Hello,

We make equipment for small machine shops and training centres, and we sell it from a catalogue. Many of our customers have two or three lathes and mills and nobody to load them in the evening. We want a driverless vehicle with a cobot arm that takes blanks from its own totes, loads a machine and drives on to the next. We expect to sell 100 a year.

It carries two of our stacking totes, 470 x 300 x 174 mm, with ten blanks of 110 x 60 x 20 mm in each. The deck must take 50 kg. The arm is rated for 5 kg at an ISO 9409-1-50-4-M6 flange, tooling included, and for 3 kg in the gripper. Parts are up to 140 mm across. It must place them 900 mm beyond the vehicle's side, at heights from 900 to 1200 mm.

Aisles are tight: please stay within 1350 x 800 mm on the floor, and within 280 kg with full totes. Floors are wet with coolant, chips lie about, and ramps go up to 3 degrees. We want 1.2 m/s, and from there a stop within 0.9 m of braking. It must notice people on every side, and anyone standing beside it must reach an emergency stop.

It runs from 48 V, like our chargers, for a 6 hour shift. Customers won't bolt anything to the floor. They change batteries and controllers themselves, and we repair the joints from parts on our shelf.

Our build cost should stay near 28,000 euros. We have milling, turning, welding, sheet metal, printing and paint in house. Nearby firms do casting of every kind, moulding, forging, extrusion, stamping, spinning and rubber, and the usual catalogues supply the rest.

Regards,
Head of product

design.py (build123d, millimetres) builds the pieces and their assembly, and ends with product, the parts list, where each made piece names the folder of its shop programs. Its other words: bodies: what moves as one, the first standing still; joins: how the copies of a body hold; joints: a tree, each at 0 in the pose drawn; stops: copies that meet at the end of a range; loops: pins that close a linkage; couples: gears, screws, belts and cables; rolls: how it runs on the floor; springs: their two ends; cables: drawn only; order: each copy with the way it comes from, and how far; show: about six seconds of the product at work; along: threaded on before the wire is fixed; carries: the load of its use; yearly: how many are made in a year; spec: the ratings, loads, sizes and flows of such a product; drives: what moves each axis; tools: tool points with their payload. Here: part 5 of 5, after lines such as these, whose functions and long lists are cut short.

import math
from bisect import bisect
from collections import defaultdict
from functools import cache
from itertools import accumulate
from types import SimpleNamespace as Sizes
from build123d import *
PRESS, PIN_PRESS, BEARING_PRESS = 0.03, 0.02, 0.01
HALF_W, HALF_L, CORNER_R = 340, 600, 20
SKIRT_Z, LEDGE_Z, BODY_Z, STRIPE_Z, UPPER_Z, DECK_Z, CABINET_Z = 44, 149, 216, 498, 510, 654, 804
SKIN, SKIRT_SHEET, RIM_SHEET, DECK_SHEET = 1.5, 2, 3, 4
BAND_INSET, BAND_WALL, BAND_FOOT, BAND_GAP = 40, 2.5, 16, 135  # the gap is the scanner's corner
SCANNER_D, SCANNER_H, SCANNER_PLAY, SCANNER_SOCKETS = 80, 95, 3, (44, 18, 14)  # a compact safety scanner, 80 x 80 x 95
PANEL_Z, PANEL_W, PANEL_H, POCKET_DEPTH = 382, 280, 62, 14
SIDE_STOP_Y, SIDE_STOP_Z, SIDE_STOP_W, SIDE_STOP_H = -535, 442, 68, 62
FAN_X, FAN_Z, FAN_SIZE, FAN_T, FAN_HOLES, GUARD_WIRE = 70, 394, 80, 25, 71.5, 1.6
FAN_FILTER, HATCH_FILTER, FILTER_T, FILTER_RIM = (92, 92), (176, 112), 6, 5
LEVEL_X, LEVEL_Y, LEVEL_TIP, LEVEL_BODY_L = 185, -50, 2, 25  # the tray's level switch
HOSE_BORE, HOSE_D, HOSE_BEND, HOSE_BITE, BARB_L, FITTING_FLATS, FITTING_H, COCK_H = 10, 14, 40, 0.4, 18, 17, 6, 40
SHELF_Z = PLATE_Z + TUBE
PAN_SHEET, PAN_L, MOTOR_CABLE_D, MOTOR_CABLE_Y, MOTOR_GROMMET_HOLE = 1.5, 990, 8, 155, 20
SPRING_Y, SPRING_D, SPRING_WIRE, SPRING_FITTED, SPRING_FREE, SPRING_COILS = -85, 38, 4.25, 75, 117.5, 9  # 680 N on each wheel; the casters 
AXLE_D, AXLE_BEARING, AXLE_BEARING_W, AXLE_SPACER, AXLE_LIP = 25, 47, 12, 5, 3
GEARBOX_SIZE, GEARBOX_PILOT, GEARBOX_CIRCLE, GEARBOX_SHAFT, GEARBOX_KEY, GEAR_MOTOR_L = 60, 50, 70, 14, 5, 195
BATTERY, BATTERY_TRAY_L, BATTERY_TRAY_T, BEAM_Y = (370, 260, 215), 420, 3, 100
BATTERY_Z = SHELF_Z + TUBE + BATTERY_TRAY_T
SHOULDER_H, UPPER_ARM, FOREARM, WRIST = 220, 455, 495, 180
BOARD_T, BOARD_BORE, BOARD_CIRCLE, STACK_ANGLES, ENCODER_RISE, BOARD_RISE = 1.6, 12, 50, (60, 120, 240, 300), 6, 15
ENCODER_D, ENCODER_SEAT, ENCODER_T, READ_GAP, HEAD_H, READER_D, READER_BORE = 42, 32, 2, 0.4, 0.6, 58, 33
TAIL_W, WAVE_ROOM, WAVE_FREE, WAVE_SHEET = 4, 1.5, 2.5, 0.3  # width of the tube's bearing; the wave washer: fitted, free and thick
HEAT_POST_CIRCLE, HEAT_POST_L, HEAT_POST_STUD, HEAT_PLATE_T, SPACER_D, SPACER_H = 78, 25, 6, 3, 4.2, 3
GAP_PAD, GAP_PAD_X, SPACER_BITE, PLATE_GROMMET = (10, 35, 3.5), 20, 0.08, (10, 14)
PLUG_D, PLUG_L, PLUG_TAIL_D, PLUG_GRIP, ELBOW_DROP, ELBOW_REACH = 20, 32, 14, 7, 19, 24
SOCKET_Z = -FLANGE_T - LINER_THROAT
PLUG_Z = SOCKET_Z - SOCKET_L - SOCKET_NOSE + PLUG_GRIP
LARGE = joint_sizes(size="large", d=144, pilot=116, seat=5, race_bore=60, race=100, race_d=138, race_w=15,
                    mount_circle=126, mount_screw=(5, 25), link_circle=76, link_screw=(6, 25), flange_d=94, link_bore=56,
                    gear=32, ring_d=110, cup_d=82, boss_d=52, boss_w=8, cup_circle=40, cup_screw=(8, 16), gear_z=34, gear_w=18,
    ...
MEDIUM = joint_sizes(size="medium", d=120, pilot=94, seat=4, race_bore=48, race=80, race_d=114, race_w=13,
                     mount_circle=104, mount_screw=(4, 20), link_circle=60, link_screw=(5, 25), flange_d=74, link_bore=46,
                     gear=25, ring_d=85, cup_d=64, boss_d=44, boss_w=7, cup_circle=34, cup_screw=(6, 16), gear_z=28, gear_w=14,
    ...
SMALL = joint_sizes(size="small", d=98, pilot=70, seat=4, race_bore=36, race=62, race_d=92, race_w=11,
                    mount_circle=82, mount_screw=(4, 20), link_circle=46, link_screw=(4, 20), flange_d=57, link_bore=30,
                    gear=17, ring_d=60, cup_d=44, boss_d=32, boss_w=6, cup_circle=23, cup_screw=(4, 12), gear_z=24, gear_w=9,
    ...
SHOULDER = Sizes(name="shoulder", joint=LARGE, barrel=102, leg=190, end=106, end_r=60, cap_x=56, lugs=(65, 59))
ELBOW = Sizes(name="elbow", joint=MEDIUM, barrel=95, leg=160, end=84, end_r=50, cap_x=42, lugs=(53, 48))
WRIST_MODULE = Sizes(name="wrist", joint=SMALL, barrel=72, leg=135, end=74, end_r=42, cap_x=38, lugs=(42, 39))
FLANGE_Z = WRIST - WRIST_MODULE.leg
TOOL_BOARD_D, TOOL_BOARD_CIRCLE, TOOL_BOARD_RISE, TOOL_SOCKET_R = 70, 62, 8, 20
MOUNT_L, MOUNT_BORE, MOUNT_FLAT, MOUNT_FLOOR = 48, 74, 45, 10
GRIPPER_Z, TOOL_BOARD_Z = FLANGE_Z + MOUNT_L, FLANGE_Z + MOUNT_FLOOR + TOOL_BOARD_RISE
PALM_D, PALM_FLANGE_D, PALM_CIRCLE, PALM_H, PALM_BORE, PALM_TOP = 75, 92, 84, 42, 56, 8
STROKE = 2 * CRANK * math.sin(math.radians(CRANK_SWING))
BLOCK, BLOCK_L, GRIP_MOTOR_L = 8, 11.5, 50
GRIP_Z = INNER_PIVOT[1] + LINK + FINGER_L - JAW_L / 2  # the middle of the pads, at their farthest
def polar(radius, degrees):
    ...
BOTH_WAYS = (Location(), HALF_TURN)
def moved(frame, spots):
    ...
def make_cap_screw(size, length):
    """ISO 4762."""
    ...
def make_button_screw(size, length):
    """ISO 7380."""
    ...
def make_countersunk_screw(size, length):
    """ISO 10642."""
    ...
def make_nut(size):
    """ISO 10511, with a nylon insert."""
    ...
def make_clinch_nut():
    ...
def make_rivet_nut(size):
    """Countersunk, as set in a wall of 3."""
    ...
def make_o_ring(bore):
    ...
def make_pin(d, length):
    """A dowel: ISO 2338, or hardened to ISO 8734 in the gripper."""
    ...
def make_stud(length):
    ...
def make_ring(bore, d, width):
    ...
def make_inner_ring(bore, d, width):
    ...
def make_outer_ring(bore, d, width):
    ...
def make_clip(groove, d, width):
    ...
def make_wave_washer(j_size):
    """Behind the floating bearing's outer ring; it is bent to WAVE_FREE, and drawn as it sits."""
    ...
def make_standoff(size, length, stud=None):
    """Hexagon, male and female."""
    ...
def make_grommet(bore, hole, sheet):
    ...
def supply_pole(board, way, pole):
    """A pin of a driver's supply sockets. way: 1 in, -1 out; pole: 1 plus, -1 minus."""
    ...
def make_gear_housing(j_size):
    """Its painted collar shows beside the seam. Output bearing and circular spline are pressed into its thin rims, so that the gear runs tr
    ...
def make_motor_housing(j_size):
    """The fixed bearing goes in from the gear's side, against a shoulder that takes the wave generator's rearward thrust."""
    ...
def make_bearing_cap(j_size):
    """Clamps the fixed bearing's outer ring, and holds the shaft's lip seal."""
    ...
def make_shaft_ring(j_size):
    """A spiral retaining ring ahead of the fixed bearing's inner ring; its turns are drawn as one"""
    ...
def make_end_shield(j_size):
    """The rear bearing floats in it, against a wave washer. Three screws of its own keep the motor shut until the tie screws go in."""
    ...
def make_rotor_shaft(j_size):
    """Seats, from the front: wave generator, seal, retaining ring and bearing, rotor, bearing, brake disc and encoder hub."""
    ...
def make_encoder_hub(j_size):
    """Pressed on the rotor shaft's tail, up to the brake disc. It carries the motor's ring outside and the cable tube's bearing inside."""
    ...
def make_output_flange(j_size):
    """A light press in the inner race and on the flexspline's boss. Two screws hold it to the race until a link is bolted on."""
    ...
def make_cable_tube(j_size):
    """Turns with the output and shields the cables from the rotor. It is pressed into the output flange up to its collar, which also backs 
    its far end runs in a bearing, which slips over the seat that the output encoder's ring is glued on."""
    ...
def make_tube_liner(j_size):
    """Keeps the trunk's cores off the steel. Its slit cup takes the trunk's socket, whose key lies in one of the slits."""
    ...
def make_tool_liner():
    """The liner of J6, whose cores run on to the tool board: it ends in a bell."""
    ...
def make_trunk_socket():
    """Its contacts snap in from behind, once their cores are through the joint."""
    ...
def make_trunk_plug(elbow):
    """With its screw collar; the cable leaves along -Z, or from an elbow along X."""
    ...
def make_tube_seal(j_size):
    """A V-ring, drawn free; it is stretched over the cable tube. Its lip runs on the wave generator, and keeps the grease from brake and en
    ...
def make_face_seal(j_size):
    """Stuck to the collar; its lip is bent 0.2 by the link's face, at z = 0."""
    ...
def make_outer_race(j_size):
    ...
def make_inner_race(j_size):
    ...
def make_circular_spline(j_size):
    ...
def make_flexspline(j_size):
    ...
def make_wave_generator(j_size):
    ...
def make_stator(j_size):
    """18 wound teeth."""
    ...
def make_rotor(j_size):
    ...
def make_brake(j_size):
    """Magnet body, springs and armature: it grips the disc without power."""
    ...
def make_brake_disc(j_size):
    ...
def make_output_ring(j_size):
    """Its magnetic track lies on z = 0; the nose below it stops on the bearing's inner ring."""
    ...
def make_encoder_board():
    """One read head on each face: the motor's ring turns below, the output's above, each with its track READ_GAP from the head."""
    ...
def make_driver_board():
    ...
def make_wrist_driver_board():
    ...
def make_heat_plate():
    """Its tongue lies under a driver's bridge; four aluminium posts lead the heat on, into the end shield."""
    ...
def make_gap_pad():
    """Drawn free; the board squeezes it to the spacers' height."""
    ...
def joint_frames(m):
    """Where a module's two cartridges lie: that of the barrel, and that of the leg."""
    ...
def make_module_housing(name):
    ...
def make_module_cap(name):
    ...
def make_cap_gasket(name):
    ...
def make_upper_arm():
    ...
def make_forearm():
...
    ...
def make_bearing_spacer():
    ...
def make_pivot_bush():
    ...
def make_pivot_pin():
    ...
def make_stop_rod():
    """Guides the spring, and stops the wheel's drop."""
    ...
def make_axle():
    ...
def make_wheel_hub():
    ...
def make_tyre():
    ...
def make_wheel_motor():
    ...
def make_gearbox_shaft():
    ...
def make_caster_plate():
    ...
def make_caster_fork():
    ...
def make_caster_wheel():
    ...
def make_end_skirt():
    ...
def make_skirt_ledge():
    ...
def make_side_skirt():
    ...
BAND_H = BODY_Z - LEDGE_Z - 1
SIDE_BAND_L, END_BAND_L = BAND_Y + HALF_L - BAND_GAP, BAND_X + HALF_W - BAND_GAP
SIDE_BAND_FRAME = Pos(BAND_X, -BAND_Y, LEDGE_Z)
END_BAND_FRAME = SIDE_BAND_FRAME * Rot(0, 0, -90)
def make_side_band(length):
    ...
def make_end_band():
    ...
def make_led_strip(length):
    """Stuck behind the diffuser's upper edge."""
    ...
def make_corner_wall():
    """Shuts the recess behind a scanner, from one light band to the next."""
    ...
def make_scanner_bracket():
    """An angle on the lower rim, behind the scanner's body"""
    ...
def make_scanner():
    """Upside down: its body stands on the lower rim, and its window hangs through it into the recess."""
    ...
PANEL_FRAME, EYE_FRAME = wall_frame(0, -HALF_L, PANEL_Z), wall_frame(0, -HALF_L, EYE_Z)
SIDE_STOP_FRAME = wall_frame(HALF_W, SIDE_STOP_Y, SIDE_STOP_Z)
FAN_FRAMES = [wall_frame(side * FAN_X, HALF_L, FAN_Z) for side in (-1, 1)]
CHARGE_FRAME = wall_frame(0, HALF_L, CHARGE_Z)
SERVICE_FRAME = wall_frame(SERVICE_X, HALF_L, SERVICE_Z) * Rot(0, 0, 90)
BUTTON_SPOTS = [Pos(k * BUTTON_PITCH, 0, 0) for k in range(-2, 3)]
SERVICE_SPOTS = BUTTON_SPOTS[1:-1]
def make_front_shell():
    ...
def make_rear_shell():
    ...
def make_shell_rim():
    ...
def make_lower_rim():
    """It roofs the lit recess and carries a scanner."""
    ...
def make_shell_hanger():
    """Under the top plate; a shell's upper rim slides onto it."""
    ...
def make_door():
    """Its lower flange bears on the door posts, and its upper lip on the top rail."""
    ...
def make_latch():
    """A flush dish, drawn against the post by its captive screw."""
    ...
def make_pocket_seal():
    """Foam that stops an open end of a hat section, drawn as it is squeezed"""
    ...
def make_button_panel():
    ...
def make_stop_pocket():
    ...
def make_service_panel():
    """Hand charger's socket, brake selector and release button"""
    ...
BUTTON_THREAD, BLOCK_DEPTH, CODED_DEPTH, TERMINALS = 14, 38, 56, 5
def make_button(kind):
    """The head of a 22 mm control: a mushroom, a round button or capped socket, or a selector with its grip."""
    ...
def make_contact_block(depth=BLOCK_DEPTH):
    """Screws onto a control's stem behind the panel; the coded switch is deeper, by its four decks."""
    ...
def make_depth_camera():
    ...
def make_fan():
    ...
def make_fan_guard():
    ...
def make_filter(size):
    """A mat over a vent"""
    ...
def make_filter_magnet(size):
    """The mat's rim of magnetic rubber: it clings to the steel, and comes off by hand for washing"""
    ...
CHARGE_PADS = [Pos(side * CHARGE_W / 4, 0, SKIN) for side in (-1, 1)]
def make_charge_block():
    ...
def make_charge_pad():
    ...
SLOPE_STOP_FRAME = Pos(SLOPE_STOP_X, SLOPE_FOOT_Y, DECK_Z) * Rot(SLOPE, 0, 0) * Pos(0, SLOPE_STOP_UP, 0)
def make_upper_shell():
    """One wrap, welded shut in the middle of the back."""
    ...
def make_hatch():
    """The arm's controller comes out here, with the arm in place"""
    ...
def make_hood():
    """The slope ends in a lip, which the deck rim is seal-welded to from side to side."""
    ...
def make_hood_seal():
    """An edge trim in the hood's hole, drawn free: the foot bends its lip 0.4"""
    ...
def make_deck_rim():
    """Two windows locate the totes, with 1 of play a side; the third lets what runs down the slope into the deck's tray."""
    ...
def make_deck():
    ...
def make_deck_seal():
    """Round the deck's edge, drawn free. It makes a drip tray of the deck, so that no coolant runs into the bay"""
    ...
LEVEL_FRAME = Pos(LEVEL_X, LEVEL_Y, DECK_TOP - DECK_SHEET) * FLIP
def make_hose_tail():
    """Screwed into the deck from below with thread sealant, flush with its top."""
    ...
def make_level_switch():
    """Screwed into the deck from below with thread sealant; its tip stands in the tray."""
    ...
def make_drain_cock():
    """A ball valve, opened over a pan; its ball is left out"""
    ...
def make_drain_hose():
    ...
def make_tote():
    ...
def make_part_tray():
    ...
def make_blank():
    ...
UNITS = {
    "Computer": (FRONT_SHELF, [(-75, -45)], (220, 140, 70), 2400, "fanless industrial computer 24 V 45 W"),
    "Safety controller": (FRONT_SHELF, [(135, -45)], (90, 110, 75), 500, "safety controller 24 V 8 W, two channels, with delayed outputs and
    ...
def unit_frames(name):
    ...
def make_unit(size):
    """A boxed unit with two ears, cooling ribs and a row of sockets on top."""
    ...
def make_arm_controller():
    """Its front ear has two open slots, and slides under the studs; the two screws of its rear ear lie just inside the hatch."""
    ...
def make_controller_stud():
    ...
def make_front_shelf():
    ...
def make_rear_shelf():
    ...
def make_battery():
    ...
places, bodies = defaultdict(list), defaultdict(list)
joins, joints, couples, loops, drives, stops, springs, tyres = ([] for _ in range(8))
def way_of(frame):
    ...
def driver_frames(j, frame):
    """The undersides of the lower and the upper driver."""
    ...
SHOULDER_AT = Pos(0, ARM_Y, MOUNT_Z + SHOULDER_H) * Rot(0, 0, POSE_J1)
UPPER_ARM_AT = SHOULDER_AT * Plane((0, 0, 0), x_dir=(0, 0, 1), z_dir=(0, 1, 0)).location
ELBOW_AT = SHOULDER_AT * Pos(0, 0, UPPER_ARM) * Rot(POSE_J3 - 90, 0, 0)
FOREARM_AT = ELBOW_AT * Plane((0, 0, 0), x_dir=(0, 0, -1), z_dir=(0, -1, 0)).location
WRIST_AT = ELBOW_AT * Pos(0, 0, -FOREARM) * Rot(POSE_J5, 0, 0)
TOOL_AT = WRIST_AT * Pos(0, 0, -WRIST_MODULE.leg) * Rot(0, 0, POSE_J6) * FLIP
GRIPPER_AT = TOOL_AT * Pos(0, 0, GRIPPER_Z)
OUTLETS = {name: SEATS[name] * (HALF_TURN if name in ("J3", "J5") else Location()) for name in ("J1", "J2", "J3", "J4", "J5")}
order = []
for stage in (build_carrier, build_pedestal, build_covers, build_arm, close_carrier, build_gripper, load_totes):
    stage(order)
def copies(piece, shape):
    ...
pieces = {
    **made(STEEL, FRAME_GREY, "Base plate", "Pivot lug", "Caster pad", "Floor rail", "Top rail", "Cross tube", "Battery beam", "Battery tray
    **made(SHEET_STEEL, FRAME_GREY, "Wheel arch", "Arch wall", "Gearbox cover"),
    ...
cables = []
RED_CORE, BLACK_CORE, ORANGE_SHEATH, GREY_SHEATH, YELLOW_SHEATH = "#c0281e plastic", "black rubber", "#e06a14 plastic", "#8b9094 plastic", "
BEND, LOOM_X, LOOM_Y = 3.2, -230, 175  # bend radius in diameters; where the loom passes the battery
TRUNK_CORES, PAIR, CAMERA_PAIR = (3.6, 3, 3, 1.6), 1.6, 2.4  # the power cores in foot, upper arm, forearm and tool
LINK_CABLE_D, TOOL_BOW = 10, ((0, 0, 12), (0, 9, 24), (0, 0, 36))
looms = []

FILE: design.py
def cable(d, finish, *corners):
    """Straight runs between corners (body, point), each corner rounded."""
    points = [Vector(point) for _, point in corners]
    ways = [(b - a).normalized() for a, b in zip(points, points[1:])]
    through = [[corners[0][0], list(points[0]), list(ways[0])]]
    for (body, _), point, a, b in zip(corners[1:], points[1:], ways, ways[1:]):
        tangent = BEND * d * math.tan(math.radians(a.get_angle(b) / 2))
        through += [[body, list(point - a * tangent), list(a)], [body, list(point + b * tangent), list(b)]] if tangent > 0.1 else [[body, list(point), list(a)]]
    cables.append({"d": d, "finish": finish, "through": [*through, [corners[-1][0], list(points[-1]), list(ways[-1])]]})


def run(body, frame, *points):
    return [(body, (frame * Pos(*point)).position) for point in points]


def socket(name, along=0, copy=0):
    """On top of a boxed unit; along runs from -1 to 1."""
    length, width, high = UNITS[name][2]
    return run("frame", unit_frames(name)[copy], (along * (length / 2 - 8), 0.33 * width, high))


def lead(frame, *points):
    return run("frame", frame, *points)


def loom(d, finish, start, end):
    looms.append((d, finish, start, end))


def lay_looms():
    """Both ends of each rise or drop to a level of its own; from end to end of the carrier it runs beside the battery."""
    levels = {False: SHELF_Z + 100, True: SHELF_Z + 100}  # front and rear
    halves = lambda start, end: {start[-1][1].Y > 0, end[-1][1].Y > 0}
    for d, finish, start, end in sorted(looms, key=lambda row: len(halves(*row[2:]))):
        level = max(levels[half] for half in halves(start, end)) + 0.55 * d + 0.5
        levels.update(dict.fromkeys(halves(start, end), level))
        a, b, z = start[-1][1], end[-1][1], level + 3 * d
        beside = [(LOOM_X, math.copysign(LOOM_Y, p.Y), z) for p in (a, b) if a.Y * b.Y < 0]
        over_a, over_b = ([(p.X, p.Y, z)] * (len(side) == 1 or abs(p.Z - z) > 2 * BEND * d) for p, side in ((a, start), (b, end)))
        cable(d, finish, *start, *lead(Location(), *over_a, *beside, *over_b), *reversed(end))


def wire_carrier():
    here, top = Location(), CONTROLLER[2]
    battery = lambda x, z, *more: lead(Pos(BATTERY[0] / 2 + 15, 0, BATTERY_Z + BATTERY[2] - 110), (0, x, z), (32, x, z), (32, 190, z), *more)
    controller = lambda x, *more: lead(CONTROLLER_FRAME, (x, 46, top), (x, 46, top + 70), (x, -60, top + 18), *(more or [(x, -185, top + 18)]))
    control = lambda frame, reach=30, depth=BLOCK_DEPTH: lead(frame * Pos(0, 0, -SKIN - depth - TERMINALS), (0, 0, 0), (0, 0, -reach))
    inputs = (socket("Safety controller", k / 11 - 1) for k in range(23))
    for start, end in ((socket("Main fuse", 1), socket("Terminal block", -1)), (socket("Terminal block", -0.6), socket("Contactor", -1)),
                       (socket("Contactor", 1), socket("Contactor", -1, 1)), (socket("Contactor", 1, 1), socket("Wheel drive", 1))):
        loom(7, RED_CORE, start, end)
    loom(7, BLACK_CORE, socket("Terminal block", -0.3), socket("Wheel drive", 0.8))
    loom(7, RED_CORE, socket("Contactor", 0.4, 1), controller(-40))
    loom(7, BLACK_CORE, socket("Terminal block", 0), controller(-25))
    for finish, x, end in ((RED_CORE, 15, socket("Main fuse", -1)), (BLACK_CORE, 0, socket("Terminal block", 1))):
        (_, at), = end
        cable(8, finish, *battery(x, x - 8), *lead(here, (at.X, at.Y, BATTERY_Z + 97 + x)), *end)
    loom(7, RED_CORE, lead(CHARGE_FRAME * CHARGE_PADS[1], (0, 0, -21.5), (0, 0, -60)), socket("Contactor", -1, 2))
    loom(7, RED_CORE, socket("Contactor", 1, 2), socket("Terminal block", -0.8))
    loom(7, BLACK_CORE, lead(CHARGE_FRAME * CHARGE_PADS[0], (0, 0, -21.5), (0, 0, -60)), socket("Terminal block", 0.6))
    loom(6, BLACK_CORE, socket("Terminal block", 0.3), socket("Converter", 1))
    for name, spot, along in zip(("left", "right"), MOTOR_CABLE_SPOTS, (0.4, -0.4)):
        loom(MOTOR_CABLE_D, ORANGE_SHEATH, run(f"{name} swing arm", spot, (0, GEARBOX_SIZE / 2 + 10 - MOTOR_CABLE_Y, AXLE_Z), (0, 0, AXLE_Z)) + lead(spot, (0, 0, SHELF_Z)), socket("Wheel drive", along))
    loom(4, BLACK_CORE, socket("Converter", -0.2), socket("Wheel drive", -1))
    loom(4, BLACK_CORE, socket("Converter", -0.6), controller(25))
    loom(4, RED_CORE, socket("Terminal block", 0.8), controller(35))
    loom(4, YELLOW_SHEATH, socket("Wheel drive", -0.6), next(inputs))
    loom(4, YELLOW_SHEATH, controller(45), next(inputs))
    charger, selector, release = moved(SERVICE_FRAME, at_height(SERVICE_SPOTS, -POCKET_DEPTH))
    loom(6, BLACK_CORE, control(charger, 50), socket("Terminal block", 0.45))
    loom(5, YELLOW_SHEATH, control(selector, 50, CODED_DEPTH), next(inputs))  # five cores
    loom(4, YELLOW_SHEATH, control(release), next(inputs))
    for end, along in ((socket("Computer", -1), 0.6), (next(inputs), 0.3), (socket("Router", -1), 0)):
        loom(5, BLACK_CORE, socket("Converter", along), end)
    for frame, along in zip(FAN_FRAMES, (-0.4, -0.8)):
        loom(4, BLACK_CORE, lead(frame, (FAN_SIZE / 2, 20, -20), (FAN_SIZE / 2 + 15, 20, -20), (FAN_SIZE / 2 + 15, 20, -70)), socket("Converter", along))
    scanner = lambda side, x: lead(side * SCANNER_FRAME * Pos(x, SCANNER_SOCKET_Y, SCANNER_BODY_H + SCANNER_SOCKETS[2]), (0, 0, 0), (0, 0, 20), (0, 120, 20))
    for port, start in enumerate((socket("Computer", 0.8), next(inputs), socket("Wheel drive", -0.8), controller(-10), *(scanner(side, -11) for side in BOTH_WAYS)), -2):
        loom(5, GREY_SHEATH, start, socket("Router", port / 3))
    loom(4, GREY_SHEATH, socket("Inertial unit"), socket("Computer", -0.4))
    loom(4, GREY_SHEATH, lead(EYE_FRAME, (0, 0, -26), (0, 0, -110)), socket("Computer", 0.2))
    for copy in range(3):
        loom(4, YELLOW_SHEATH, socket("Contactor", -0.2, copy), next(inputs))
    *buttons, main_switch = moved(PANEL_FRAME, at_height(BUTTON_SPOTS, -POCKET_DEPTH))
    for side in BOTH_WAYS:
        loom(5, YELLOW_SHEATH, scanner(side, 11), next(inputs))
        loom(4, YELLOW_SHEATH, control(side * SIDE_STOP_FRAME * Pos(0, 0, -POCKET_DEPTH)) + lead(side, (230, -460, SIDE_STOP_Z)), next(inputs))
        loom(4, BLACK_CORE, lead(side * SIDE_BAND_FRAME, (-BAND_WALL - 2, 260, BAND_H - 8), (-40, 260, BAND_H - 8)), next(inputs))
        loom(4, BLACK_CORE, lead(side * END_BAND_FRAME, (-BAND_WALL - 2, -200, BAND_H - 8), (-40, -200, BAND_H - 8)), next(inputs))
    for frame in buttons:
        loom(4, YELLOW_SHEATH, control(frame), next(inputs))
    loom(4, YELLOW_SHEATH, control(SLOPE_STOP_FRAME) + lead(here, (225, 110, UPPER_Z + 50), (225, -100, UPPER_Z + 50)), next(inputs))
    under_deck = UPPER_Z + BEARER_H / 2  # through a hole of the bearer
    loom(4, BLACK_CORE, lead(LEVEL_FRAME, (0, 0, LEVEL_BODY_L)) + lead(here, (LEVEL_X, LEVEL_Y, under_deck), (LEVEL_X, -230, under_deck)), next(inputs))
    cable(4, GREY_SHEATH, *control(main_switch), *lead(here, (245, -400, PANEL_Z)), *battery(-20, 0)[1::-1])
    lay_looms()
    return controller(0)[:-1]


def strands(d):
    """Diameter, finish and place in the trunk of its plus and minus core, the three pairs of the bus, and the camera's pair."""
    r = d / 2 + 0.1
    return [(d, RED_CORE, (r, 0)), (d, BLACK_CORE, (-r, 0)), *((PAIR, GREY_SHEATH, (k * (PAIR + 0.1), r + PAIR / 2)) for k in (-1, 0, 1)), (CAMERA_PAIR, YELLOW_SHEATH, (0, -r - 1))]


def beside(corners, place):
    """One strand's corners: at that place beside the middle line of its bundle, and following its bends."""
    ways = [(b - a).normalized() for (_, a), (_, b) in zip(corners, corners[1:])]
    across = Plane(corners[0][1], z_dir=ways[0])
    shift, path = across.x_dir * place[0] + across.y_dir * place[1], []
    for (body, point), a, b in zip(corners, ways[:1] + ways, ways + ways[-1:]):
        mitre = (a + b).normalized()
        path.append((body, point + shift - a * (shift.dot(mitre) / a.dot(mitre))))
        shift -= mitre * (2 * shift.dot(mitre))
    return path


def wire_module(m, at, rising, d_in, d_out):
    """The leads of both joints, and the jumpers between their drivers. rising: the trunk comes in through the leg.
    Gives the trunk's way in and its way out: the joint, and for each strand how far it runs on along the axis and its corners from there."""
    j, board, (barrel, leg) = m.joint, m.joint.driver, moved(at, joint_frames(m))
    (lower, upper), rise, sides = driver_frames(j, barrel), j.boards[1] - j.boards[0], board.sides
    on = lambda frame, *points: run(m.name, frame, *points)
    rim, top, out, bus_z, way = board.d / 2, BOARD_T + board.plug, sides.y + BEND * PAIR + 0.4, BOARD_T + 2.5, 1 if rising else -1
    down_into = lambda frame, x, y, d, over=0: on(frame, (x, y, top + over + BEND * d), (x, y, BOARD_T + board.sockets[x == board.motor]))
    side_into = lambda frame, x, side, z: on(frame, (x, side * out, z), (x, side * sides.y, z))
    round_stack = lambda side, x=0: on(upper, (*polar(rim + 5 + x / 3, side * 48), -rise - 10), (board.flat - 7 + x, side * out, -rise - 5))

    def over_rim(frame, x, y, side, d, z):
        """Up beside the board from the height z, and over into a plug."""
        near, far, span = math.hypot(x, y), rim + d / 2 + 0.8, 2.05 * BEND * d
        riser = polar(far, math.degrees(math.atan2(y, x) + side * math.acos((near ** 2 + far ** 2 - span ** 2) / (2 * near * far))))
        return on(frame, (*riser, z), (*riser, top + BEND * d)) + down_into(frame, x, y, d)

    for frame, driver, z in ((barrel, lower, -4), (leg, upper, m.barrel + rim + j.lead - j.boards[1])):
        passing = lambda side: round_stack(side)[1:] if frame is leg else []
        for k in (-1, 0, 1):
            y = k * (j.lead + 0.1)
            cable(j.lead, ORANGE_SHEATH, *on(frame, (j.lead_r, y, j.stator_end), (j.lead_r, y, j.motor_end + 2), (rim + j.lead, y, j.brake_end + 4)),
                  *over_rim(driver, board.motor, k * board.poles[1], -way, j.lead, z))
        coil, reader = j.shield_end + j.brake_w / 2, j.reader_end + 2
        cable(PAIR, BLACK_CORE, *on(frame, (0, -j.brake_d / 2, coil), (0, -out, coil)), *passing(-1), *side_into(driver, sides.other, -1, sides.z))
        cable(PAIR, GREY_SHEATH, *on(frame, (0, READER_D / 2 - 1, reader), (0, out, reader)), *passing(1), *side_into(driver, sides.other, 1, sides.z))
    bus, poles = [sides.bus + 3 * k for k in (-1, 0, 1)], lambda side: [tuple(supply_pole(board, side, pole))[:2] for pole in (1, -1)]
    for finish, near, far in zip((RED_CORE, BLACK_CORE), poles(way), poles(-way)):
        cable(d_out, finish, *down_into(lower, *near, d_out, rise)[::-1], *down_into(upper, *far, d_out))
    for x, other in zip(bus, bus[::-1]):
        cable(PAIR, GREY_SHEATH, *side_into(lower, x, way, bus_z)[::-1], *side_into(upper, other, -way, bus_z))
    d_leg, d_barrel = (d_in, d_out)[::way]
    over = rise + 10
    to_leg = [(BEND * d_leg + 1, over_rim(upper, x, y, -way, d_leg, -10)) for x, y in poles(way)]
    to_leg += [(BEND * PAIR + 2, round_stack(way, x - sides.bus) + side_into(upper, x, way, bus_z)) for x in bus]
    to_barrel = [(j.boards[0] + top + BEND * d_barrel - j.liner_end, down_into(lower, x, y, d_barrel)) for x, y in poles(-way)]
    to_barrel += [(j.boards[0] + over - j.liner_end, on(lower, (x, -way * out, over)) + side_into(lower, x, -way, bus_z)) for x in bus]
    to_leg.append((BEND * CAMERA_PAIR + 1, round_stack(-way)))  # the camera's pair passes through, round the drivers
    to_barrel.append((j.boards[1] + 13 - j.liner_end, on(upper, (0, -way * (rim + 2), 13))))
    return [(m, leg, to_leg), (m, barrel, to_barrel)][::way]


def wire_arm(source):
    base, upper_arm, forearm, tool = TRUNK_CORES
    j1, j2 = wire_module(SHOULDER, SHOULDER_AT, True, base, upper_arm)
    j3, j4 = wire_module(ELBOW, ELBOW_AT, False, upper_arm, forearm)
    j5, j6 = wire_module(WRIST_MODULE, WRIST_AT, False, forearm, tool)
    level = TOOL_BOARD_Z + BOARD_T + 3.5
    into_socket = lambda name, body: run(body, OUTLETS[name], (0, 0, SOCKET_Z))
    straight = lambda name, body, reach: run(body, OUTLETS[name] * Pos(0, 0, PLUG_Z - PLUG_L), (0, 0, 0), (0, 0, -reach))
    elbow = lambda name, body: run(body, OUTLETS[name] * Pos(ELBOW_REACH, 0, PLUG_Z - ELBOW_DROP), (0, 0, 0), (40, 0, 0))

    def pigtails(end, d, onward):
        """Each strand's diameter, finish and corners: from inside the module, through the joint's liner and onward."""
        m, frame, strand_ways = end
        for (size, finish, place), (reach, corners) in zip(strands(d), strand_ways):
            (body, mouth), *rest = beside(run(m.name, frame, (0, 0, m.joint.liner_end)) + onward, place)
            yield size, finish, [*corners[::-1], (body, mouth + way_of(frame) * reach), *rest]

    to_board = [(size, finish, path + run("tool", TOOL_AT, (TOOL_SOCKET_R, 2 * k - 5, level)))
                for k, (size, finish, path) in enumerate(pigtails(j6, tool, run("tool", TOOL_AT, *TOOL_BOW, (0, 0, level))))]
    for (*cores_in, pair_in), (*cores_out, pair_out) in (
            (pigtails(j1, base, into_socket("J1", "frame")), pigtails(j2, upper_arm, into_socket("J2", "upper arm"))),
            (pigtails(j3, upper_arm, into_socket("J3", "upper arm")), pigtails(j4, forearm, into_socket("J4", "forearm"))),
            (pigtails(j5, forearm, into_socket("J5", "forearm")), to_board)):
        for size, finish, path in cores_in + cores_out:
            cable(size, finish, *path)
        cable(CAMERA_PAIR, YELLOW_SHEATH, *pair_in[2][::-1], *pair_out[2])
    cable(LINK_CABLE_D, ORANGE_SHEATH, *source, *straight("J1", "frame", 50)[::-1])
    cable(LINK_CABLE_D, ORANGE_SHEATH, *elbow("J2", "upper arm"), *run("upper arm", UPPER_ARM_AT, (UPPER_ARM / 2, -180, 15)), *elbow("J3", "upper arm")[::-1])
    cable(LINK_CABLE_D, ORANGE_SHEATH, *straight("J4", "forearm", 17), *run("forearm", FOREARM_AT, (330, -90, 10)), *elbow("J5", "forearm")[::-1])
    motor_end = GRIPPER_Z + PALM_H - PALM_TOP - GRIP_MOTOR_L
    cable(2.5, BLACK_CORE, *run("tool", TOOL_AT, (-TOOL_SOCKET_R, 0, level), (-10, 0, level), (-10, 0, motor_end)))
    cable(3, GREY_SHEATH, *run("tool", TOOL_AT, (0, TOOL_SOCKET_R + 7, level), (0, MOUNT_FLAT, level)))


wire_arm(wire_carrier())

if __name__ == "__main__":
    assembly = Compound(children=[
        *copies("Base plate", make_base_plate()),  # Base plate
        *copies("Pivot lug", make_pivot_lug()),  # Pivot lug
        *copies("Caster pad", make_caster_pad()),  # Caster pad
        *copies("Floor rail", make_floor_rail()),  # Floor rail
        *copies("Arch wall", make_arch_wall()),  # Arch wall
        *copies("Wheel arch", make_wheel_arch()),  # Wheel arch
        *copies("Gearbox cover", make_gearbox_cover()),  # Gearbox cover
        *copies("Battery beam", make_battery_beam()),  # Battery beam
        *copies("Battery tray", make_battery_tray()),  # Battery tray
        *copies("Door post", make_door_post()),  # Door post
        *copies("End post", make_end_post()),  # End post
        *copies("Top rail", make_top_rail()),  # Top rail
        *copies("Cross tube", make_cross_tube()),  # Cross tube
        *copies("Floor pan", make_floor_pan()),  # Floor pan
        *copies("Floor grommet", make_grommet(MOTOR_CABLE_D, MOTOR_GROMMET_HOLE, PAN_SHEET)),  # Floor grommet
        *copies("Swing arm", make_swing_arm()),  # Swing arm
        *copies("Right swing arm", make_right_swing_arm()),  # Right swing arm
        *copies("Pivot bush", make_pivot_bush()),  # Pivot bush
        *copies("Outer ring 6005", make_outer_ring(AXLE_D, AXLE_BEARING, AXLE_BEARING_W)),  # Outer ring 6005
        *copies("Inner ring 6005", make_inner_ring(AXLE_D, AXLE_BEARING, AXLE_BEARING_W)),  # Inner ring 6005
        *copies("Bearing spacer", make_bearing_spacer()),  # Bearing spacer
        *copies("Axle", make_axle()),  # Axle
        *copies("Circlip", make_clip(23.9, 30, 1.2)),  # Circlip
        *copies("Wheel motor", make_wheel_motor()),  # Wheel motor
        *copies("Gearbox shaft", make_gearbox_shaft()),  # Gearbox shaft
        *copies("Wheel hub", make_wheel_hub()),  # Wheel hub
        *copies("Tyre", make_tyre()),  # Tyre
        *copies("Wheel spring", make_ring(SPRING_D - 2 * SPRING_WIRE, SPRING_D, SPRING_FITTED)),  # Wheel spring
        *copies("Pivot pin", make_pivot_pin()),  # Pivot pin
        *copies("E-clip", make_clip(12, 23, 1.3)),  # E-clip
        *copies("Stop rod", make_stop_rod()),  # Stop rod
        *copies("Caster plate", make_caster_plate()),  # Caster plate
        *copies("Caster fork", make_caster_fork()),  # Caster fork
        *copies("Caster wheel", make_caster_wheel()),  # Caster wheel
        *copies("Front shelf", make_front_shelf()),  # Front shelf
        *copies("Computer", make_unit(UNITS["Computer"][2])),  # Computer
        *copies("Safety controller", make_unit(UNITS["Safety controller"][2])),  # Safety controller
        *copies("Router", make_unit(UNITS["Router"][2])),  # Router
        *copies("Inertial unit", make_unit(UNITS["Inertial unit"][2])),  # Inertial unit
        *copies("Rear shelf", make_rear_shelf()),  # Rear shelf
        *copies("Wheel drive", make_unit(UNITS["Wheel drive"][2])),  # Wheel drive
        *copies("Converter", make_unit(UNITS["Converter"][2])),  # Converter
        *copies("Contactor", make_unit(UNITS["Contactor"][2])),  # Contactor
        *copies("Main fuse", make_unit(UNITS["Main fuse"][2])),  # Main fuse
        *copies("Terminal block", make_unit(UNITS["Terminal block"][2])),  # Terminal block
        *copies("Battery", make_battery()),  # Battery
        *copies("End skirt", make_end_skirt()),  # End skirt
        *copies("Skirt ledge", make_skirt_ledge()),  # Skirt ledge
        *copies("Side skirt", make_side_skirt()),  # Side skirt
        *copies("Side light band", make_side_band("Side")),  # Side light band
        *copies("Middle light band", make_side_band("Middle")),  # Middle light band
        *copies("Short light band", make_side_band("Short")),  # Short light band
        *copies("Side LED strip", make_led_strip(SIDE_BAND_L)),  # Side LED strip
        *copies("End light band", make_end_band()),  # End light band
        *copies("End LED strip", make_led_strip(END_BAND_L)),  # End LED strip
        *copies("Corner wall", make_corner_wall()),  # Corner wall
        *copies("Scanner bracket", make_scanner_bracket()),  # Scanner bracket
        *copies("Scanner", make_scanner()),  # Scanner
        *copies("Top plate", make_top_plate()),  # Top plate
        *copies("Shell hanger", make_shell_hanger()),  # Shell hanger
        *copies("Pedestal foot", make_pedestal_foot()),  # Pedestal foot
        *copies("Pedestal post", make_pedestal_post()),  # Pedestal post
        *copies("Pedestal head", make_pedestal_head()),  # Pedestal head
        *copies("Arm plate", make_arm_plate()),  # Arm plate
        *copies("Front shell", make_front_shell()),  # Front shell
        *copies("Lower rim", make_lower_rim()),  # Lower rim
        *copies("Shell rim", make_shell_rim()),  # Shell rim
        *copies("Pocket seal", make_pocket_seal()),  # Pocket seal
        *copies("Stop pocket", make_stop_pocket()),  # Stop pocket
        *copies("Stop button", make_button("stop")),  # Stop button
        *copies("Contact block", make_contact_block()),  # Contact block
        *copies("Button panel", make_button_panel()),  # Button panel
        *copies("Key switch", make_button("turn")),  # Key switch
        *copies("Red button", make_button("lit")),  # Red button
        *copies("Green button", make_button("lit")),  # Green button
        *copies("Isolator", make_button("turn")),  # Isolator
        *copies("Depth camera", make_depth_camera()),  # Depth camera
        *copies("Rear shell", make_rear_shell()),  # Rear shell
        *copies("Fan", make_fan()),  # Fan
        *copies("Fan guard", make_fan_guard()),  # Fan guard
        *copies("Fan filter", make_filter(FAN_FILTER)),  # Fan filter
        *copies("Fan filter magnet", make_filter_magnet(FAN_FILTER)),  # Fan filter magnet
        *copies("Service panel", make_service_panel()),  # Service panel
        *copies("Charge socket", make_button("lit")),  # Charge socket
        *copies("Socket body", make_contact_block()),  # Socket body
        *copies("Brake selector", make_button("turn")),  # Brake selector
        *copies("Coded switch", make_contact_block(CODED_DEPTH)),  # Coded switch
        *copies("Release button", make_button("lit")),  # Release button
        *copies("Charge block", make_charge_block()),  # Charge block
        *copies("Charge pad", make_charge_pad()),  # Charge pad
        *copies("Door", make_door()),  # Door
        *copies("Latch", make_latch()),  # Latch
        *copies("Controller stud", make_controller_stud()),  # Controller stud
        *copies("Arm controller", make_arm_controller()),  # Arm controller
        *copies("Deck bearer", make_deck_bearer()),  # Deck bearer
        *copies("Deck", make_deck()),  # Deck
        *copies("Deck seal", make_deck_seal()),  # Deck seal
        *copies("Hose tail", make_hose_tail()),  # Hose tail
        *copies("Level switch", make_level_switch()),  # Level switch
        *copies("Drain cock", make_drain_cock()),  # Drain cock
        *copies("Drain hose", make_drain_hose()),  # Drain hose
        *copies("Hose clip", make_ring(HOSE_D - HOSE_BITE, HOSE_D + 1.2, BARB_L / 3)),  # Hose clip
        *copies("Upper shell", make_upper_shell()),  # Upper shell
        *copies("Deck rim", make_deck_rim()),  # Deck rim
        *copies("Hood", make_hood()),  # Hood
        *copies("Hood seal", make_hood_seal()),  # Hood seal
        *copies("Hatch", make_hatch()),  # Hatch
        *copies("Hatch filter", make_filter(HATCH_FILTER)),  # Hatch filter
        *copies("Hatch filter magnet", make_filter_magnet(HATCH_FILTER)),  # Hatch filter magnet
        *copies("Shoulder housing", make_module_housing("shoulder")),  # Shoulder housing
        *copies("Large motor housing", make_motor_housing("large")),  # Large motor housing
        *copies("Large stator", make_stator("large")),  # Large stator
        *copies("Outer ring 6806", make_outer_ring(LARGE.journal, LARGE.bearing_d, LARGE.bearing_w)),  # Outer ring 6806
        *copies("Inner ring 6806", make_inner_ring(LARGE.journal, LARGE.bearing_d, LARGE.bearing_w)),  # Inner ring 6806
        *copies("Large rotor shaft", make_rotor_shaft("large")),  # Large rotor shaft
        *copies("Large shaft ring", make_shaft_ring("large")),  # Large shaft ring
        *copies("Large bearing cap", make_bearing_cap("large")),  # Large bearing cap
        *copies("Large rotor", make_rotor("large")),  # Large rotor
        *copies("Large wave washer", make_wave_washer("large")),  # Large wave washer
        *copies("Large end shield", make_end_shield("large")),  # Large end shield
        *copies("Large shaft seal", make_ring(LARGE.journal, LARGE.seal_d, LARGE.seal_w)),  # Large shaft seal
        *copies("Large wave generator", make_wave_generator("large")),  # Large wave generator
        *copies("Large tube seal", make_tube_seal("large")),  # Large tube seal
        *copies("Large circular spline", make_circular_spline("large")),  # Large circular spline
        *copies("Large flexspline", make_flexspline("large")),  # Large flexspline
        *copies("Large gear housing", make_gear_housing("large")),  # Large gear housing
        *copies("Large outer race", make_outer_race("large")),  # Large outer race
        *copies("Large inner race", make_inner_race("large")),  # Large inner race
        *copies("Large output flange", make_output_flange("large")),  # Large output flange
        *copies("Large cable tube", make_cable_tube("large")),  # Large cable tube
        *copies("Large tube liner", make_tube_liner("large")),  # Large tube liner
        *copies("Large brake", make_brake("large")),  # Large brake
        *copies("Large brake disc", make_brake_disc("large")),  # Large brake disc
        *copies("Large encoder hub", make_encoder_hub("large")),  # Large encoder hub
        *copies("Motor encoder ring", make_ring(ENCODER_SEAT, ENCODER_D, ENCODER_T)),  # Motor encoder ring
        *copies("Outer ring 6704", make_outer_ring(LARGE.tube_seat, LARGE.tail_d, TAIL_W)),  # Outer ring 6704
        *copies("Inner ring 6704", make_inner_ring(LARGE.tube_seat, LARGE.tail_d, TAIL_W)),  # Inner ring 6704
        *copies("Encoder board", make_encoder_board()),  # Encoder board
        *copies("Large output encoder ring", make_output_ring("large")),  # Large output encoder ring
        *copies("Large face seal", make_face_seal("large")),  # Large face seal
        *copies("Heat post M5x25", make_standoff(5, HEAT_POST_L, HEAT_POST_STUD)),  # Heat post M5x25
        *copies("Heat post M5x15", make_standoff(5, BOARD_RISE)),  # Heat post M5x15
        *copies("Heat plate", make_heat_plate()),  # Heat plate
        *copies("Clinch spacer", make_ring(3, SPACER_D + SPACER_BITE, HEAT_PLATE_T + SPACER_H)),  # Clinch spacer
        *copies("Plate grommet", make_grommet(*PLATE_GROMMET, HEAT_PLATE_T)),  # Plate grommet
        *copies("Gap pad", make_gap_pad()),  # Gap pad
        *copies("Driver board", make_driver_board()),  # Driver board
        *copies("Foot", make_foot()),  # Foot
        *copies("Upper arm", make_upper_arm()),  # Upper arm
        *copies("Elbow housing", make_module_housing("elbow")),  # Elbow housing
        *copies("Medium motor housing", make_motor_housing("medium")),  # Medium motor housing
        *copies("Medium stator", make_stator("medium")),  # Medium stator
        *copies("Outer ring 6805", make_outer_ring(MEDIUM.journal, MEDIUM.bearing_d, MEDIUM.bearing_w)),  # Outer ring 6805
        *copies("Inner ring 6805", make_inner_ring(MEDIUM.journal, MEDIUM.bearing_d, MEDIUM.bearing_w)),  # Inner ring 6805
        *copies("Medium rotor shaft", make_rotor_shaft("medium")),  # Medium rotor shaft
        *copies("Medium shaft ring", make_shaft_ring("medium")),  # Medium shaft ring

        *copies("Medium bearing cap", make_bearing_cap("medium")),  # Medium bearing cap
        *copies("Medium rotor", make_rotor("medium")),  # Medium rotor
        *copies("Medium wave washer", make_wave_washer("medium")),  # Medium wave washer
        *copies("Medium end shield", make_end_shield("medium")),  # Medium end shield
        *copies("Medium shaft seal", make_ring(MEDIUM.journal, MEDIUM.seal_d, MEDIUM.seal_w)),  # Medium shaft seal
        *copies("Medium wave generator", make_wave_generator("medium")),  # Medium wave generator
        *copies("Medium tube seal", make_tube_seal("medium")),  # Medium tube seal
        *copies("Medium circular spline", make_circular_spline("medium")),  # Medium circular spline
        *copies("Medium flexspline", make_flexspline("medium")),  # Medium flexspline
        *copies("Medium gear housing", make_gear_housing("medium")),  # Medium gear housing
        *copies("Medium outer race", make_outer_race("medium")),  # Medium outer race
        *copies("Medium inner race", make_inner_race("medium")),  # Medium inner race
        *copies("Medium output flange", make_output_flange("medium")),  # Medium output flange
        *copies("Medium cable tube", make_cable_tube("medium")),  # Medium cable tube
        *copies("Medium tube liner", make_tube_liner("medium")),  # Medium tube liner
        *copies("Medium brake", make_brake("medium")),  # Medium brake
        *copies("Medium brake disc", make_brake_disc("medium")),  # Medium brake disc
        *copies("Medium encoder hub", make_encoder_hub("medium")),  # Medium encoder hub
        *copies("Medium output encoder ring", make_output_ring("medium")),  # Medium output encoder ring
        *copies("Medium face seal", make_face_seal("medium")),  # Medium face seal
        *copies("Forearm adapter", make_forearm_adapter()),  # Forearm adapter
        *copies("Forearm", make_forearm()),  # Forearm
        *copies("Wrist housing", make_module_housing("wrist")),  # Wrist housing
        *copies("Small motor housing", make_motor_housing("small")),  # Small motor housing
        *copies("Small stator", make_stator("small")),  # Small stator
        *copies("Outer ring 6803", make_outer_ring(SMALL.journal, SMALL.bearing_d, SMALL.bearing_w)),  # Outer ring 6803
        *copies("Inner ring 6803", make_inner_ring(SMALL.journal, SMALL.bearing_d, SMALL.bearing_w)),  # Inner ring 6803
        *copies("Small rotor shaft", make_rotor_shaft("small")),  # Small rotor shaft
        *copies("Small shaft ring", make_shaft_ring("small")),  # Small shaft ring
        *copies("Small bearing cap", make_bearing_cap("small")),  # Small bearing cap
        *copies("Small rotor", make_rotor("small")),  # Small rotor
        *copies("Small wave washer", make_wave_washer("small")),  # Small wave washer
        *copies("Small end shield", make_end_shield("small")),  # Small end shield
        *copies("Small shaft seal", make_ring(SMALL.journal, SMALL.seal_d, SMALL.seal_w)),  # Small shaft seal
        *copies("Small wave generator", make_wave_generator("small")),  # Small wave generator
        *copies("Small tube seal", make_tube_seal("small")),  # Small tube seal
        *copies("Small circular spline", make_circular_spline("small")),  # Small circular spline
        *copies("Small flexspline", make_flexspline("small")),  # Small flexspline
        *copies("Small gear housing", make_gear_housing("small")),  # Small gear housing
        *copies("Small outer race", make_outer_race("small")),  # Small outer race
        *copies("Small inner race", make_inner_race("small")),  # Small inner race
        *copies("Small output flange", make_output_flange("small")),  # Small output flange
        *copies("Small cable tube", make_cable_tube("small")),  # Small cable tube
        *copies("Small tube liner", make_tube_liner("small")),  # Small tube liner
        *copies("Small brake", make_brake("small")),  # Small brake
        *copies("Small brake disc", make_brake_disc("small")),  # Small brake disc
        *copies("Small encoder hub", make_encoder_hub("small")),  # Small encoder hub
        *copies("Outer ring 6701", make_outer_ring(SMALL.tube_seat, SMALL.tail_d, TAIL_W)),  # Outer ring 6701
        *copies("Inner ring 6701", make_inner_ring(SMALL.tube_seat, SMALL.tail_d, TAIL_W)),  # Inner ring 6701
        *copies("Small output encoder ring", make_output_ring("small")),  # Small output encoder ring
        *copies("Small face seal", make_face_seal("small")),  # Small face seal
        *copies("Wrist driver board", make_wrist_driver_board()),  # Wrist driver board
        *copies("Tool tube liner", make_tool_liner()),  # Tool tube liner
        *copies("Trunk socket", make_trunk_socket()),  # Trunk socket
        *copies("Trunk plug", make_trunk_plug(False)),  # Trunk plug
        *copies("Trunk elbow plug", make_trunk_plug(True)),  # Trunk elbow plug
        *copies("End barrel", make_end_barrel()),  # End barrel
        *copies("Tool board", make_tool_board()),  # Tool board
        *copies("Tool flange", make_tool_flange()),  # Tool flange
        *copies("Large link cover", make_link_cover("large")),  # Large link cover
        *copies("Medium link cover", make_link_cover("medium")),  # Medium link cover
        *copies("Small link cover", make_link_cover("small")),  # Small link cover
        *copies("Forearm cap", make_forearm_cap()),  # Forearm cap
        *copies("Shoulder gasket", make_cap_gasket("shoulder")),  # Shoulder gasket
        *copies("Shoulder cap", make_module_cap("shoulder")),  # Shoulder cap
        *copies("Elbow gasket", make_cap_gasket("elbow")),  # Elbow gasket
        *copies("Elbow cap", make_module_cap("elbow")),  # Elbow cap
        *copies("Wrist gasket", make_cap_gasket("wrist")),  # Wrist gasket
        *copies("Wrist cap", make_module_cap("wrist")),  # Wrist cap
        *copies("Camera mount", make_camera_mount()),  # Camera mount
        *copies("Wrist camera", make_wrist_camera()),  # Wrist camera
        *copies("Camera window", make_camera_window()),  # Camera window
        *copies("Palm", make_palm()),  # Palm
        *copies("Cheek", make_cheek()),  # Cheek
        *copies("Grip motor", make_grip_motor()),  # Grip motor
        *copies("Lead screw", make_lead_screw()),  # Lead screw
        *copies("Yoke", make_yoke()),  # Yoke
        *copies("Finger", make_finger()),  # Finger
        *copies("Finger bush", make_ring(RUNNING_HOLE, BUSH_SEAT + PRESS, FINGER_BUSH_L)),  # Finger bush
        *copies("Jaw", make_jaw()),  # Jaw
        *copies("Pad", make_pad()),  # Pad
        *copies("Link pin", make_link_pin()),  # Link pin
        *copies("Inner link", make_inner_link()),  # Inner link
        *copies("Link bush", make_ring(RUNNING_HOLE, BUSH_SEAT + PRESS, LINK_BUSH_L)),  # Link bush
        *copies("Outer link", make_outer_link()),  # Outer link
        *copies("Slide block", make_slide_block()),  # Slide block
        *copies("Tote", make_tote()),  # Tote
        *copies("Part tray", make_part_tray()),  # Part tray
        *copies("Blank", make_blank()),  # Blank
        *copies("Button screw M5x6", make_button_screw(5, 6)),  # Button screw M5x6
        *copies("Button screw M5x10", make_button_screw(5, 10)),  # Button screw M5x10
        *copies("Button screw M5x16", make_button_screw(5, 16)),  # Button screw M5x16
        *copies("Button screw M6x12", make_button_screw(6, 12)),  # Button screw M6x12
        *copies("Button screw M6x16", make_button_screw(6, 16)),  # Button screw M6x16
        *copies("Button screw M6x25", make_button_screw(6, 25)),  # Button screw M6x25
        *copies("Button screw M6x50", make_button_screw(6, 50)),  # Button screw M6x50
        *copies("Cap screw M3x6", make_cap_screw(3, 6)),  # Cap screw M3x6
        *copies("Cap screw M3x8", make_cap_screw(3, 8)),  # Cap screw M3x8
        *copies("Cap screw M3x10", make_cap_screw(3, 10)),  # Cap screw M3x10
        *copies("Cap screw M3x12", make_cap_screw(3, 12)),  # Cap screw M3x12
        *copies("Cap screw M3x50", make_cap_screw(3, 50)),  # Cap screw M3x50
        *copies("Cap screw M4x8", make_cap_screw(4, 8)),  # Cap screw M4x8
        *copies("Cap screw M4x12", make_cap_screw(4, 12)),  # Cap screw M4x12
        *copies("Cap screw M4x16", make_cap_screw(4, 16)),  # Cap screw M4x16
        *copies("Cap screw M4x20", make_cap_screw(4, 20)),  # Cap screw M4x20
        *copies("Cap screw M4x65", make_cap_screw(4, 65)),  # Cap screw M4x65
        *copies("Cap screw M5x10", make_cap_screw(5, 10)),  # Cap screw M5x10
        *copies("Cap screw M5x25", make_cap_screw(5, 25)),  # Cap screw M5x25
        *copies("Cap screw M5x30", make_cap_screw(5, 30)),  # Cap screw M5x30
        *copies("Cap screw M5x75", make_cap_screw(5, 75)),  # Cap screw M5x75
        *copies("Cap screw M6x16", make_cap_screw(6, 16)),  # Cap screw M6x16
        *copies("Cap screw M6x20", make_cap_screw(6, 20)),  # Cap screw M6x20
        *copies("Cap screw M6x25", make_cap_screw(6, 25)),  # Cap screw M6x25
        *copies("Cap screw M8x16", make_cap_screw(8, 16)),  # Cap screw M8x16
        *copies("Cap screw M8x35", make_cap_screw(8, 35)),  # Cap screw M8x35
        *copies("Cap screw M10x30", make_cap_screw(10, 30)),  # Cap screw M10x30
        *copies("Cap screw M10x35", make_cap_screw(10, 35)),  # Cap screw M10x35
        *copies("Clinch nut M5", make_clinch_nut()),  # Clinch nut M5
        *copies("Countersunk screw M3x8", make_countersunk_screw(3, 8)),  # Countersunk screw M3x8
        *copies("Countersunk screw M3x10", make_countersunk_screw(3, 10)),  # Countersunk screw M3x10
        *copies("Countersunk screw M3x12", make_countersunk_screw(3, 12)),  # Countersunk screw M3x12
        *copies("Countersunk screw M5x10", make_countersunk_screw(5, 10)),  # Countersunk screw M5x10
        *copies("Countersunk screw M5x16", make_countersunk_screw(5, 16)),  # Countersunk screw M5x16
        *copies("Dowel 4x8", make_pin(4, 8)),  # Dowel 4x8
        *copies("Dowel 5x45", make_pin(5, 45)),  # Dowel 5x45
        *copies("Dowel 6x12", make_pin(6, 12)),  # Dowel 6x12
        *copies("Nut M4", make_nut(4)),  # Nut M4
        *copies("Nut M10", make_nut(10)),  # Nut M10
        *copies("O-ring 56x2", make_o_ring(56)),  # O-ring 56x2
        *copies("O-ring 72x2", make_o_ring(72)),  # O-ring 72x2
        *copies("O-ring 76x2", make_o_ring(76)),  # O-ring 76x2
        *copies("O-ring 90x2", make_o_ring(90)),  # O-ring 90x2
        *copies("Rivet nut M5", make_rivet_nut(5)),  # Rivet nut M5
        *copies("Rivet nut M6", make_rivet_nut(6)),  # Rivet nut M6
        *copies("Standoff M3x6", make_standoff(3, 6)),  # Standoff M3x6
        *copies("Standoff M3x8", make_standoff(3, 8)),  # Standoff M3x8
        *copies("Standoff M3x15", make_standoff(3, 15)),  # Standoff M3x15
        *copies("Standoff M5x25", make_standoff(5, 25)),  # Standoff M5x25
        *copies("Stud M4x10", make_stud(10)),  # Stud M4x10
        *copies("Stud M4x35", make_stud(35)),  # Stud M4x35
    ])

product = {
    "name": "Machine-tending mobile manipulator",
    "yearly": 100,
    "pieces": pieces,
    "bodies": bodies,
    "joins": joins,
    "joints": joints,
    "couples": couples,
    "loops": loops,
    "stops": stops,
    "springs": springs,
    "drives": drives,
    "tools": [{"on": "Tool flange-1", "at": list((TOOL_AT * Pos(0, 0, FLANGE_Z)).position), "payload_kg": 5},  # the arm's rating, which includes the tooling
              {"on": "Pad-1", "at": list((GRIPPER_AT * Pos(0, 0, GRIP_Z)).position), "payload_kg": 3}],  # what camera and gripper leave of it
    "rolls": {"along": [0, -1, 0], "wheels": tyres},
    "cables": cables,
    "order": order,
    "show": [
        {"move": {"roll": 500}, "seconds": 1.2},
        {"move": {"J1": -75, "J2": 15, "J3": -25, "J4": 50, "J5": -35, "J6": -40}, "seconds": 1.2},
        {"move": {"J1": 25.83, "J2": 21.35, "J3": -21.27, "J4": 0, "J5": 36.41, "J6": -31.83, "lead screw": 1100}, "seconds": 1.5},
        {"move": {"J2": 22.63, "J3": -13.65, "J5": 27.52}, "seconds": 0.6},
        {"move": {"lead screw": 1333}, "seconds": 0.4},
        {"move": {"J2": 21.8, "J3": -17.21, "J5": 31.92, "pick": 40}, "seconds": 0.4, "steady": True},
        {"move": {"J2": 21.35, "J3": -21.27, "J5": 36.41, "pick": 80}, "seconds": 0.3, "steady": True},
        {"move": {"J2": 21.33, "J3": -25.86, "J5": 41.03, "pick": 120}, "seconds": 0.4, "steady": True},
    ],
    "carries": [{"on": ["Deck-1"], "newtons": 500}],
    "spec": {"grams": 247000, "size": [2 * HALF_W, 2 * HALF_L, None], "volts": 48, "run_hours": 6,
             "work": [{"drive": "lead screw", "by": "motor", "out": "grip", "travel": STROKE, "newtons": 2000, "rated": 2000}]},
}
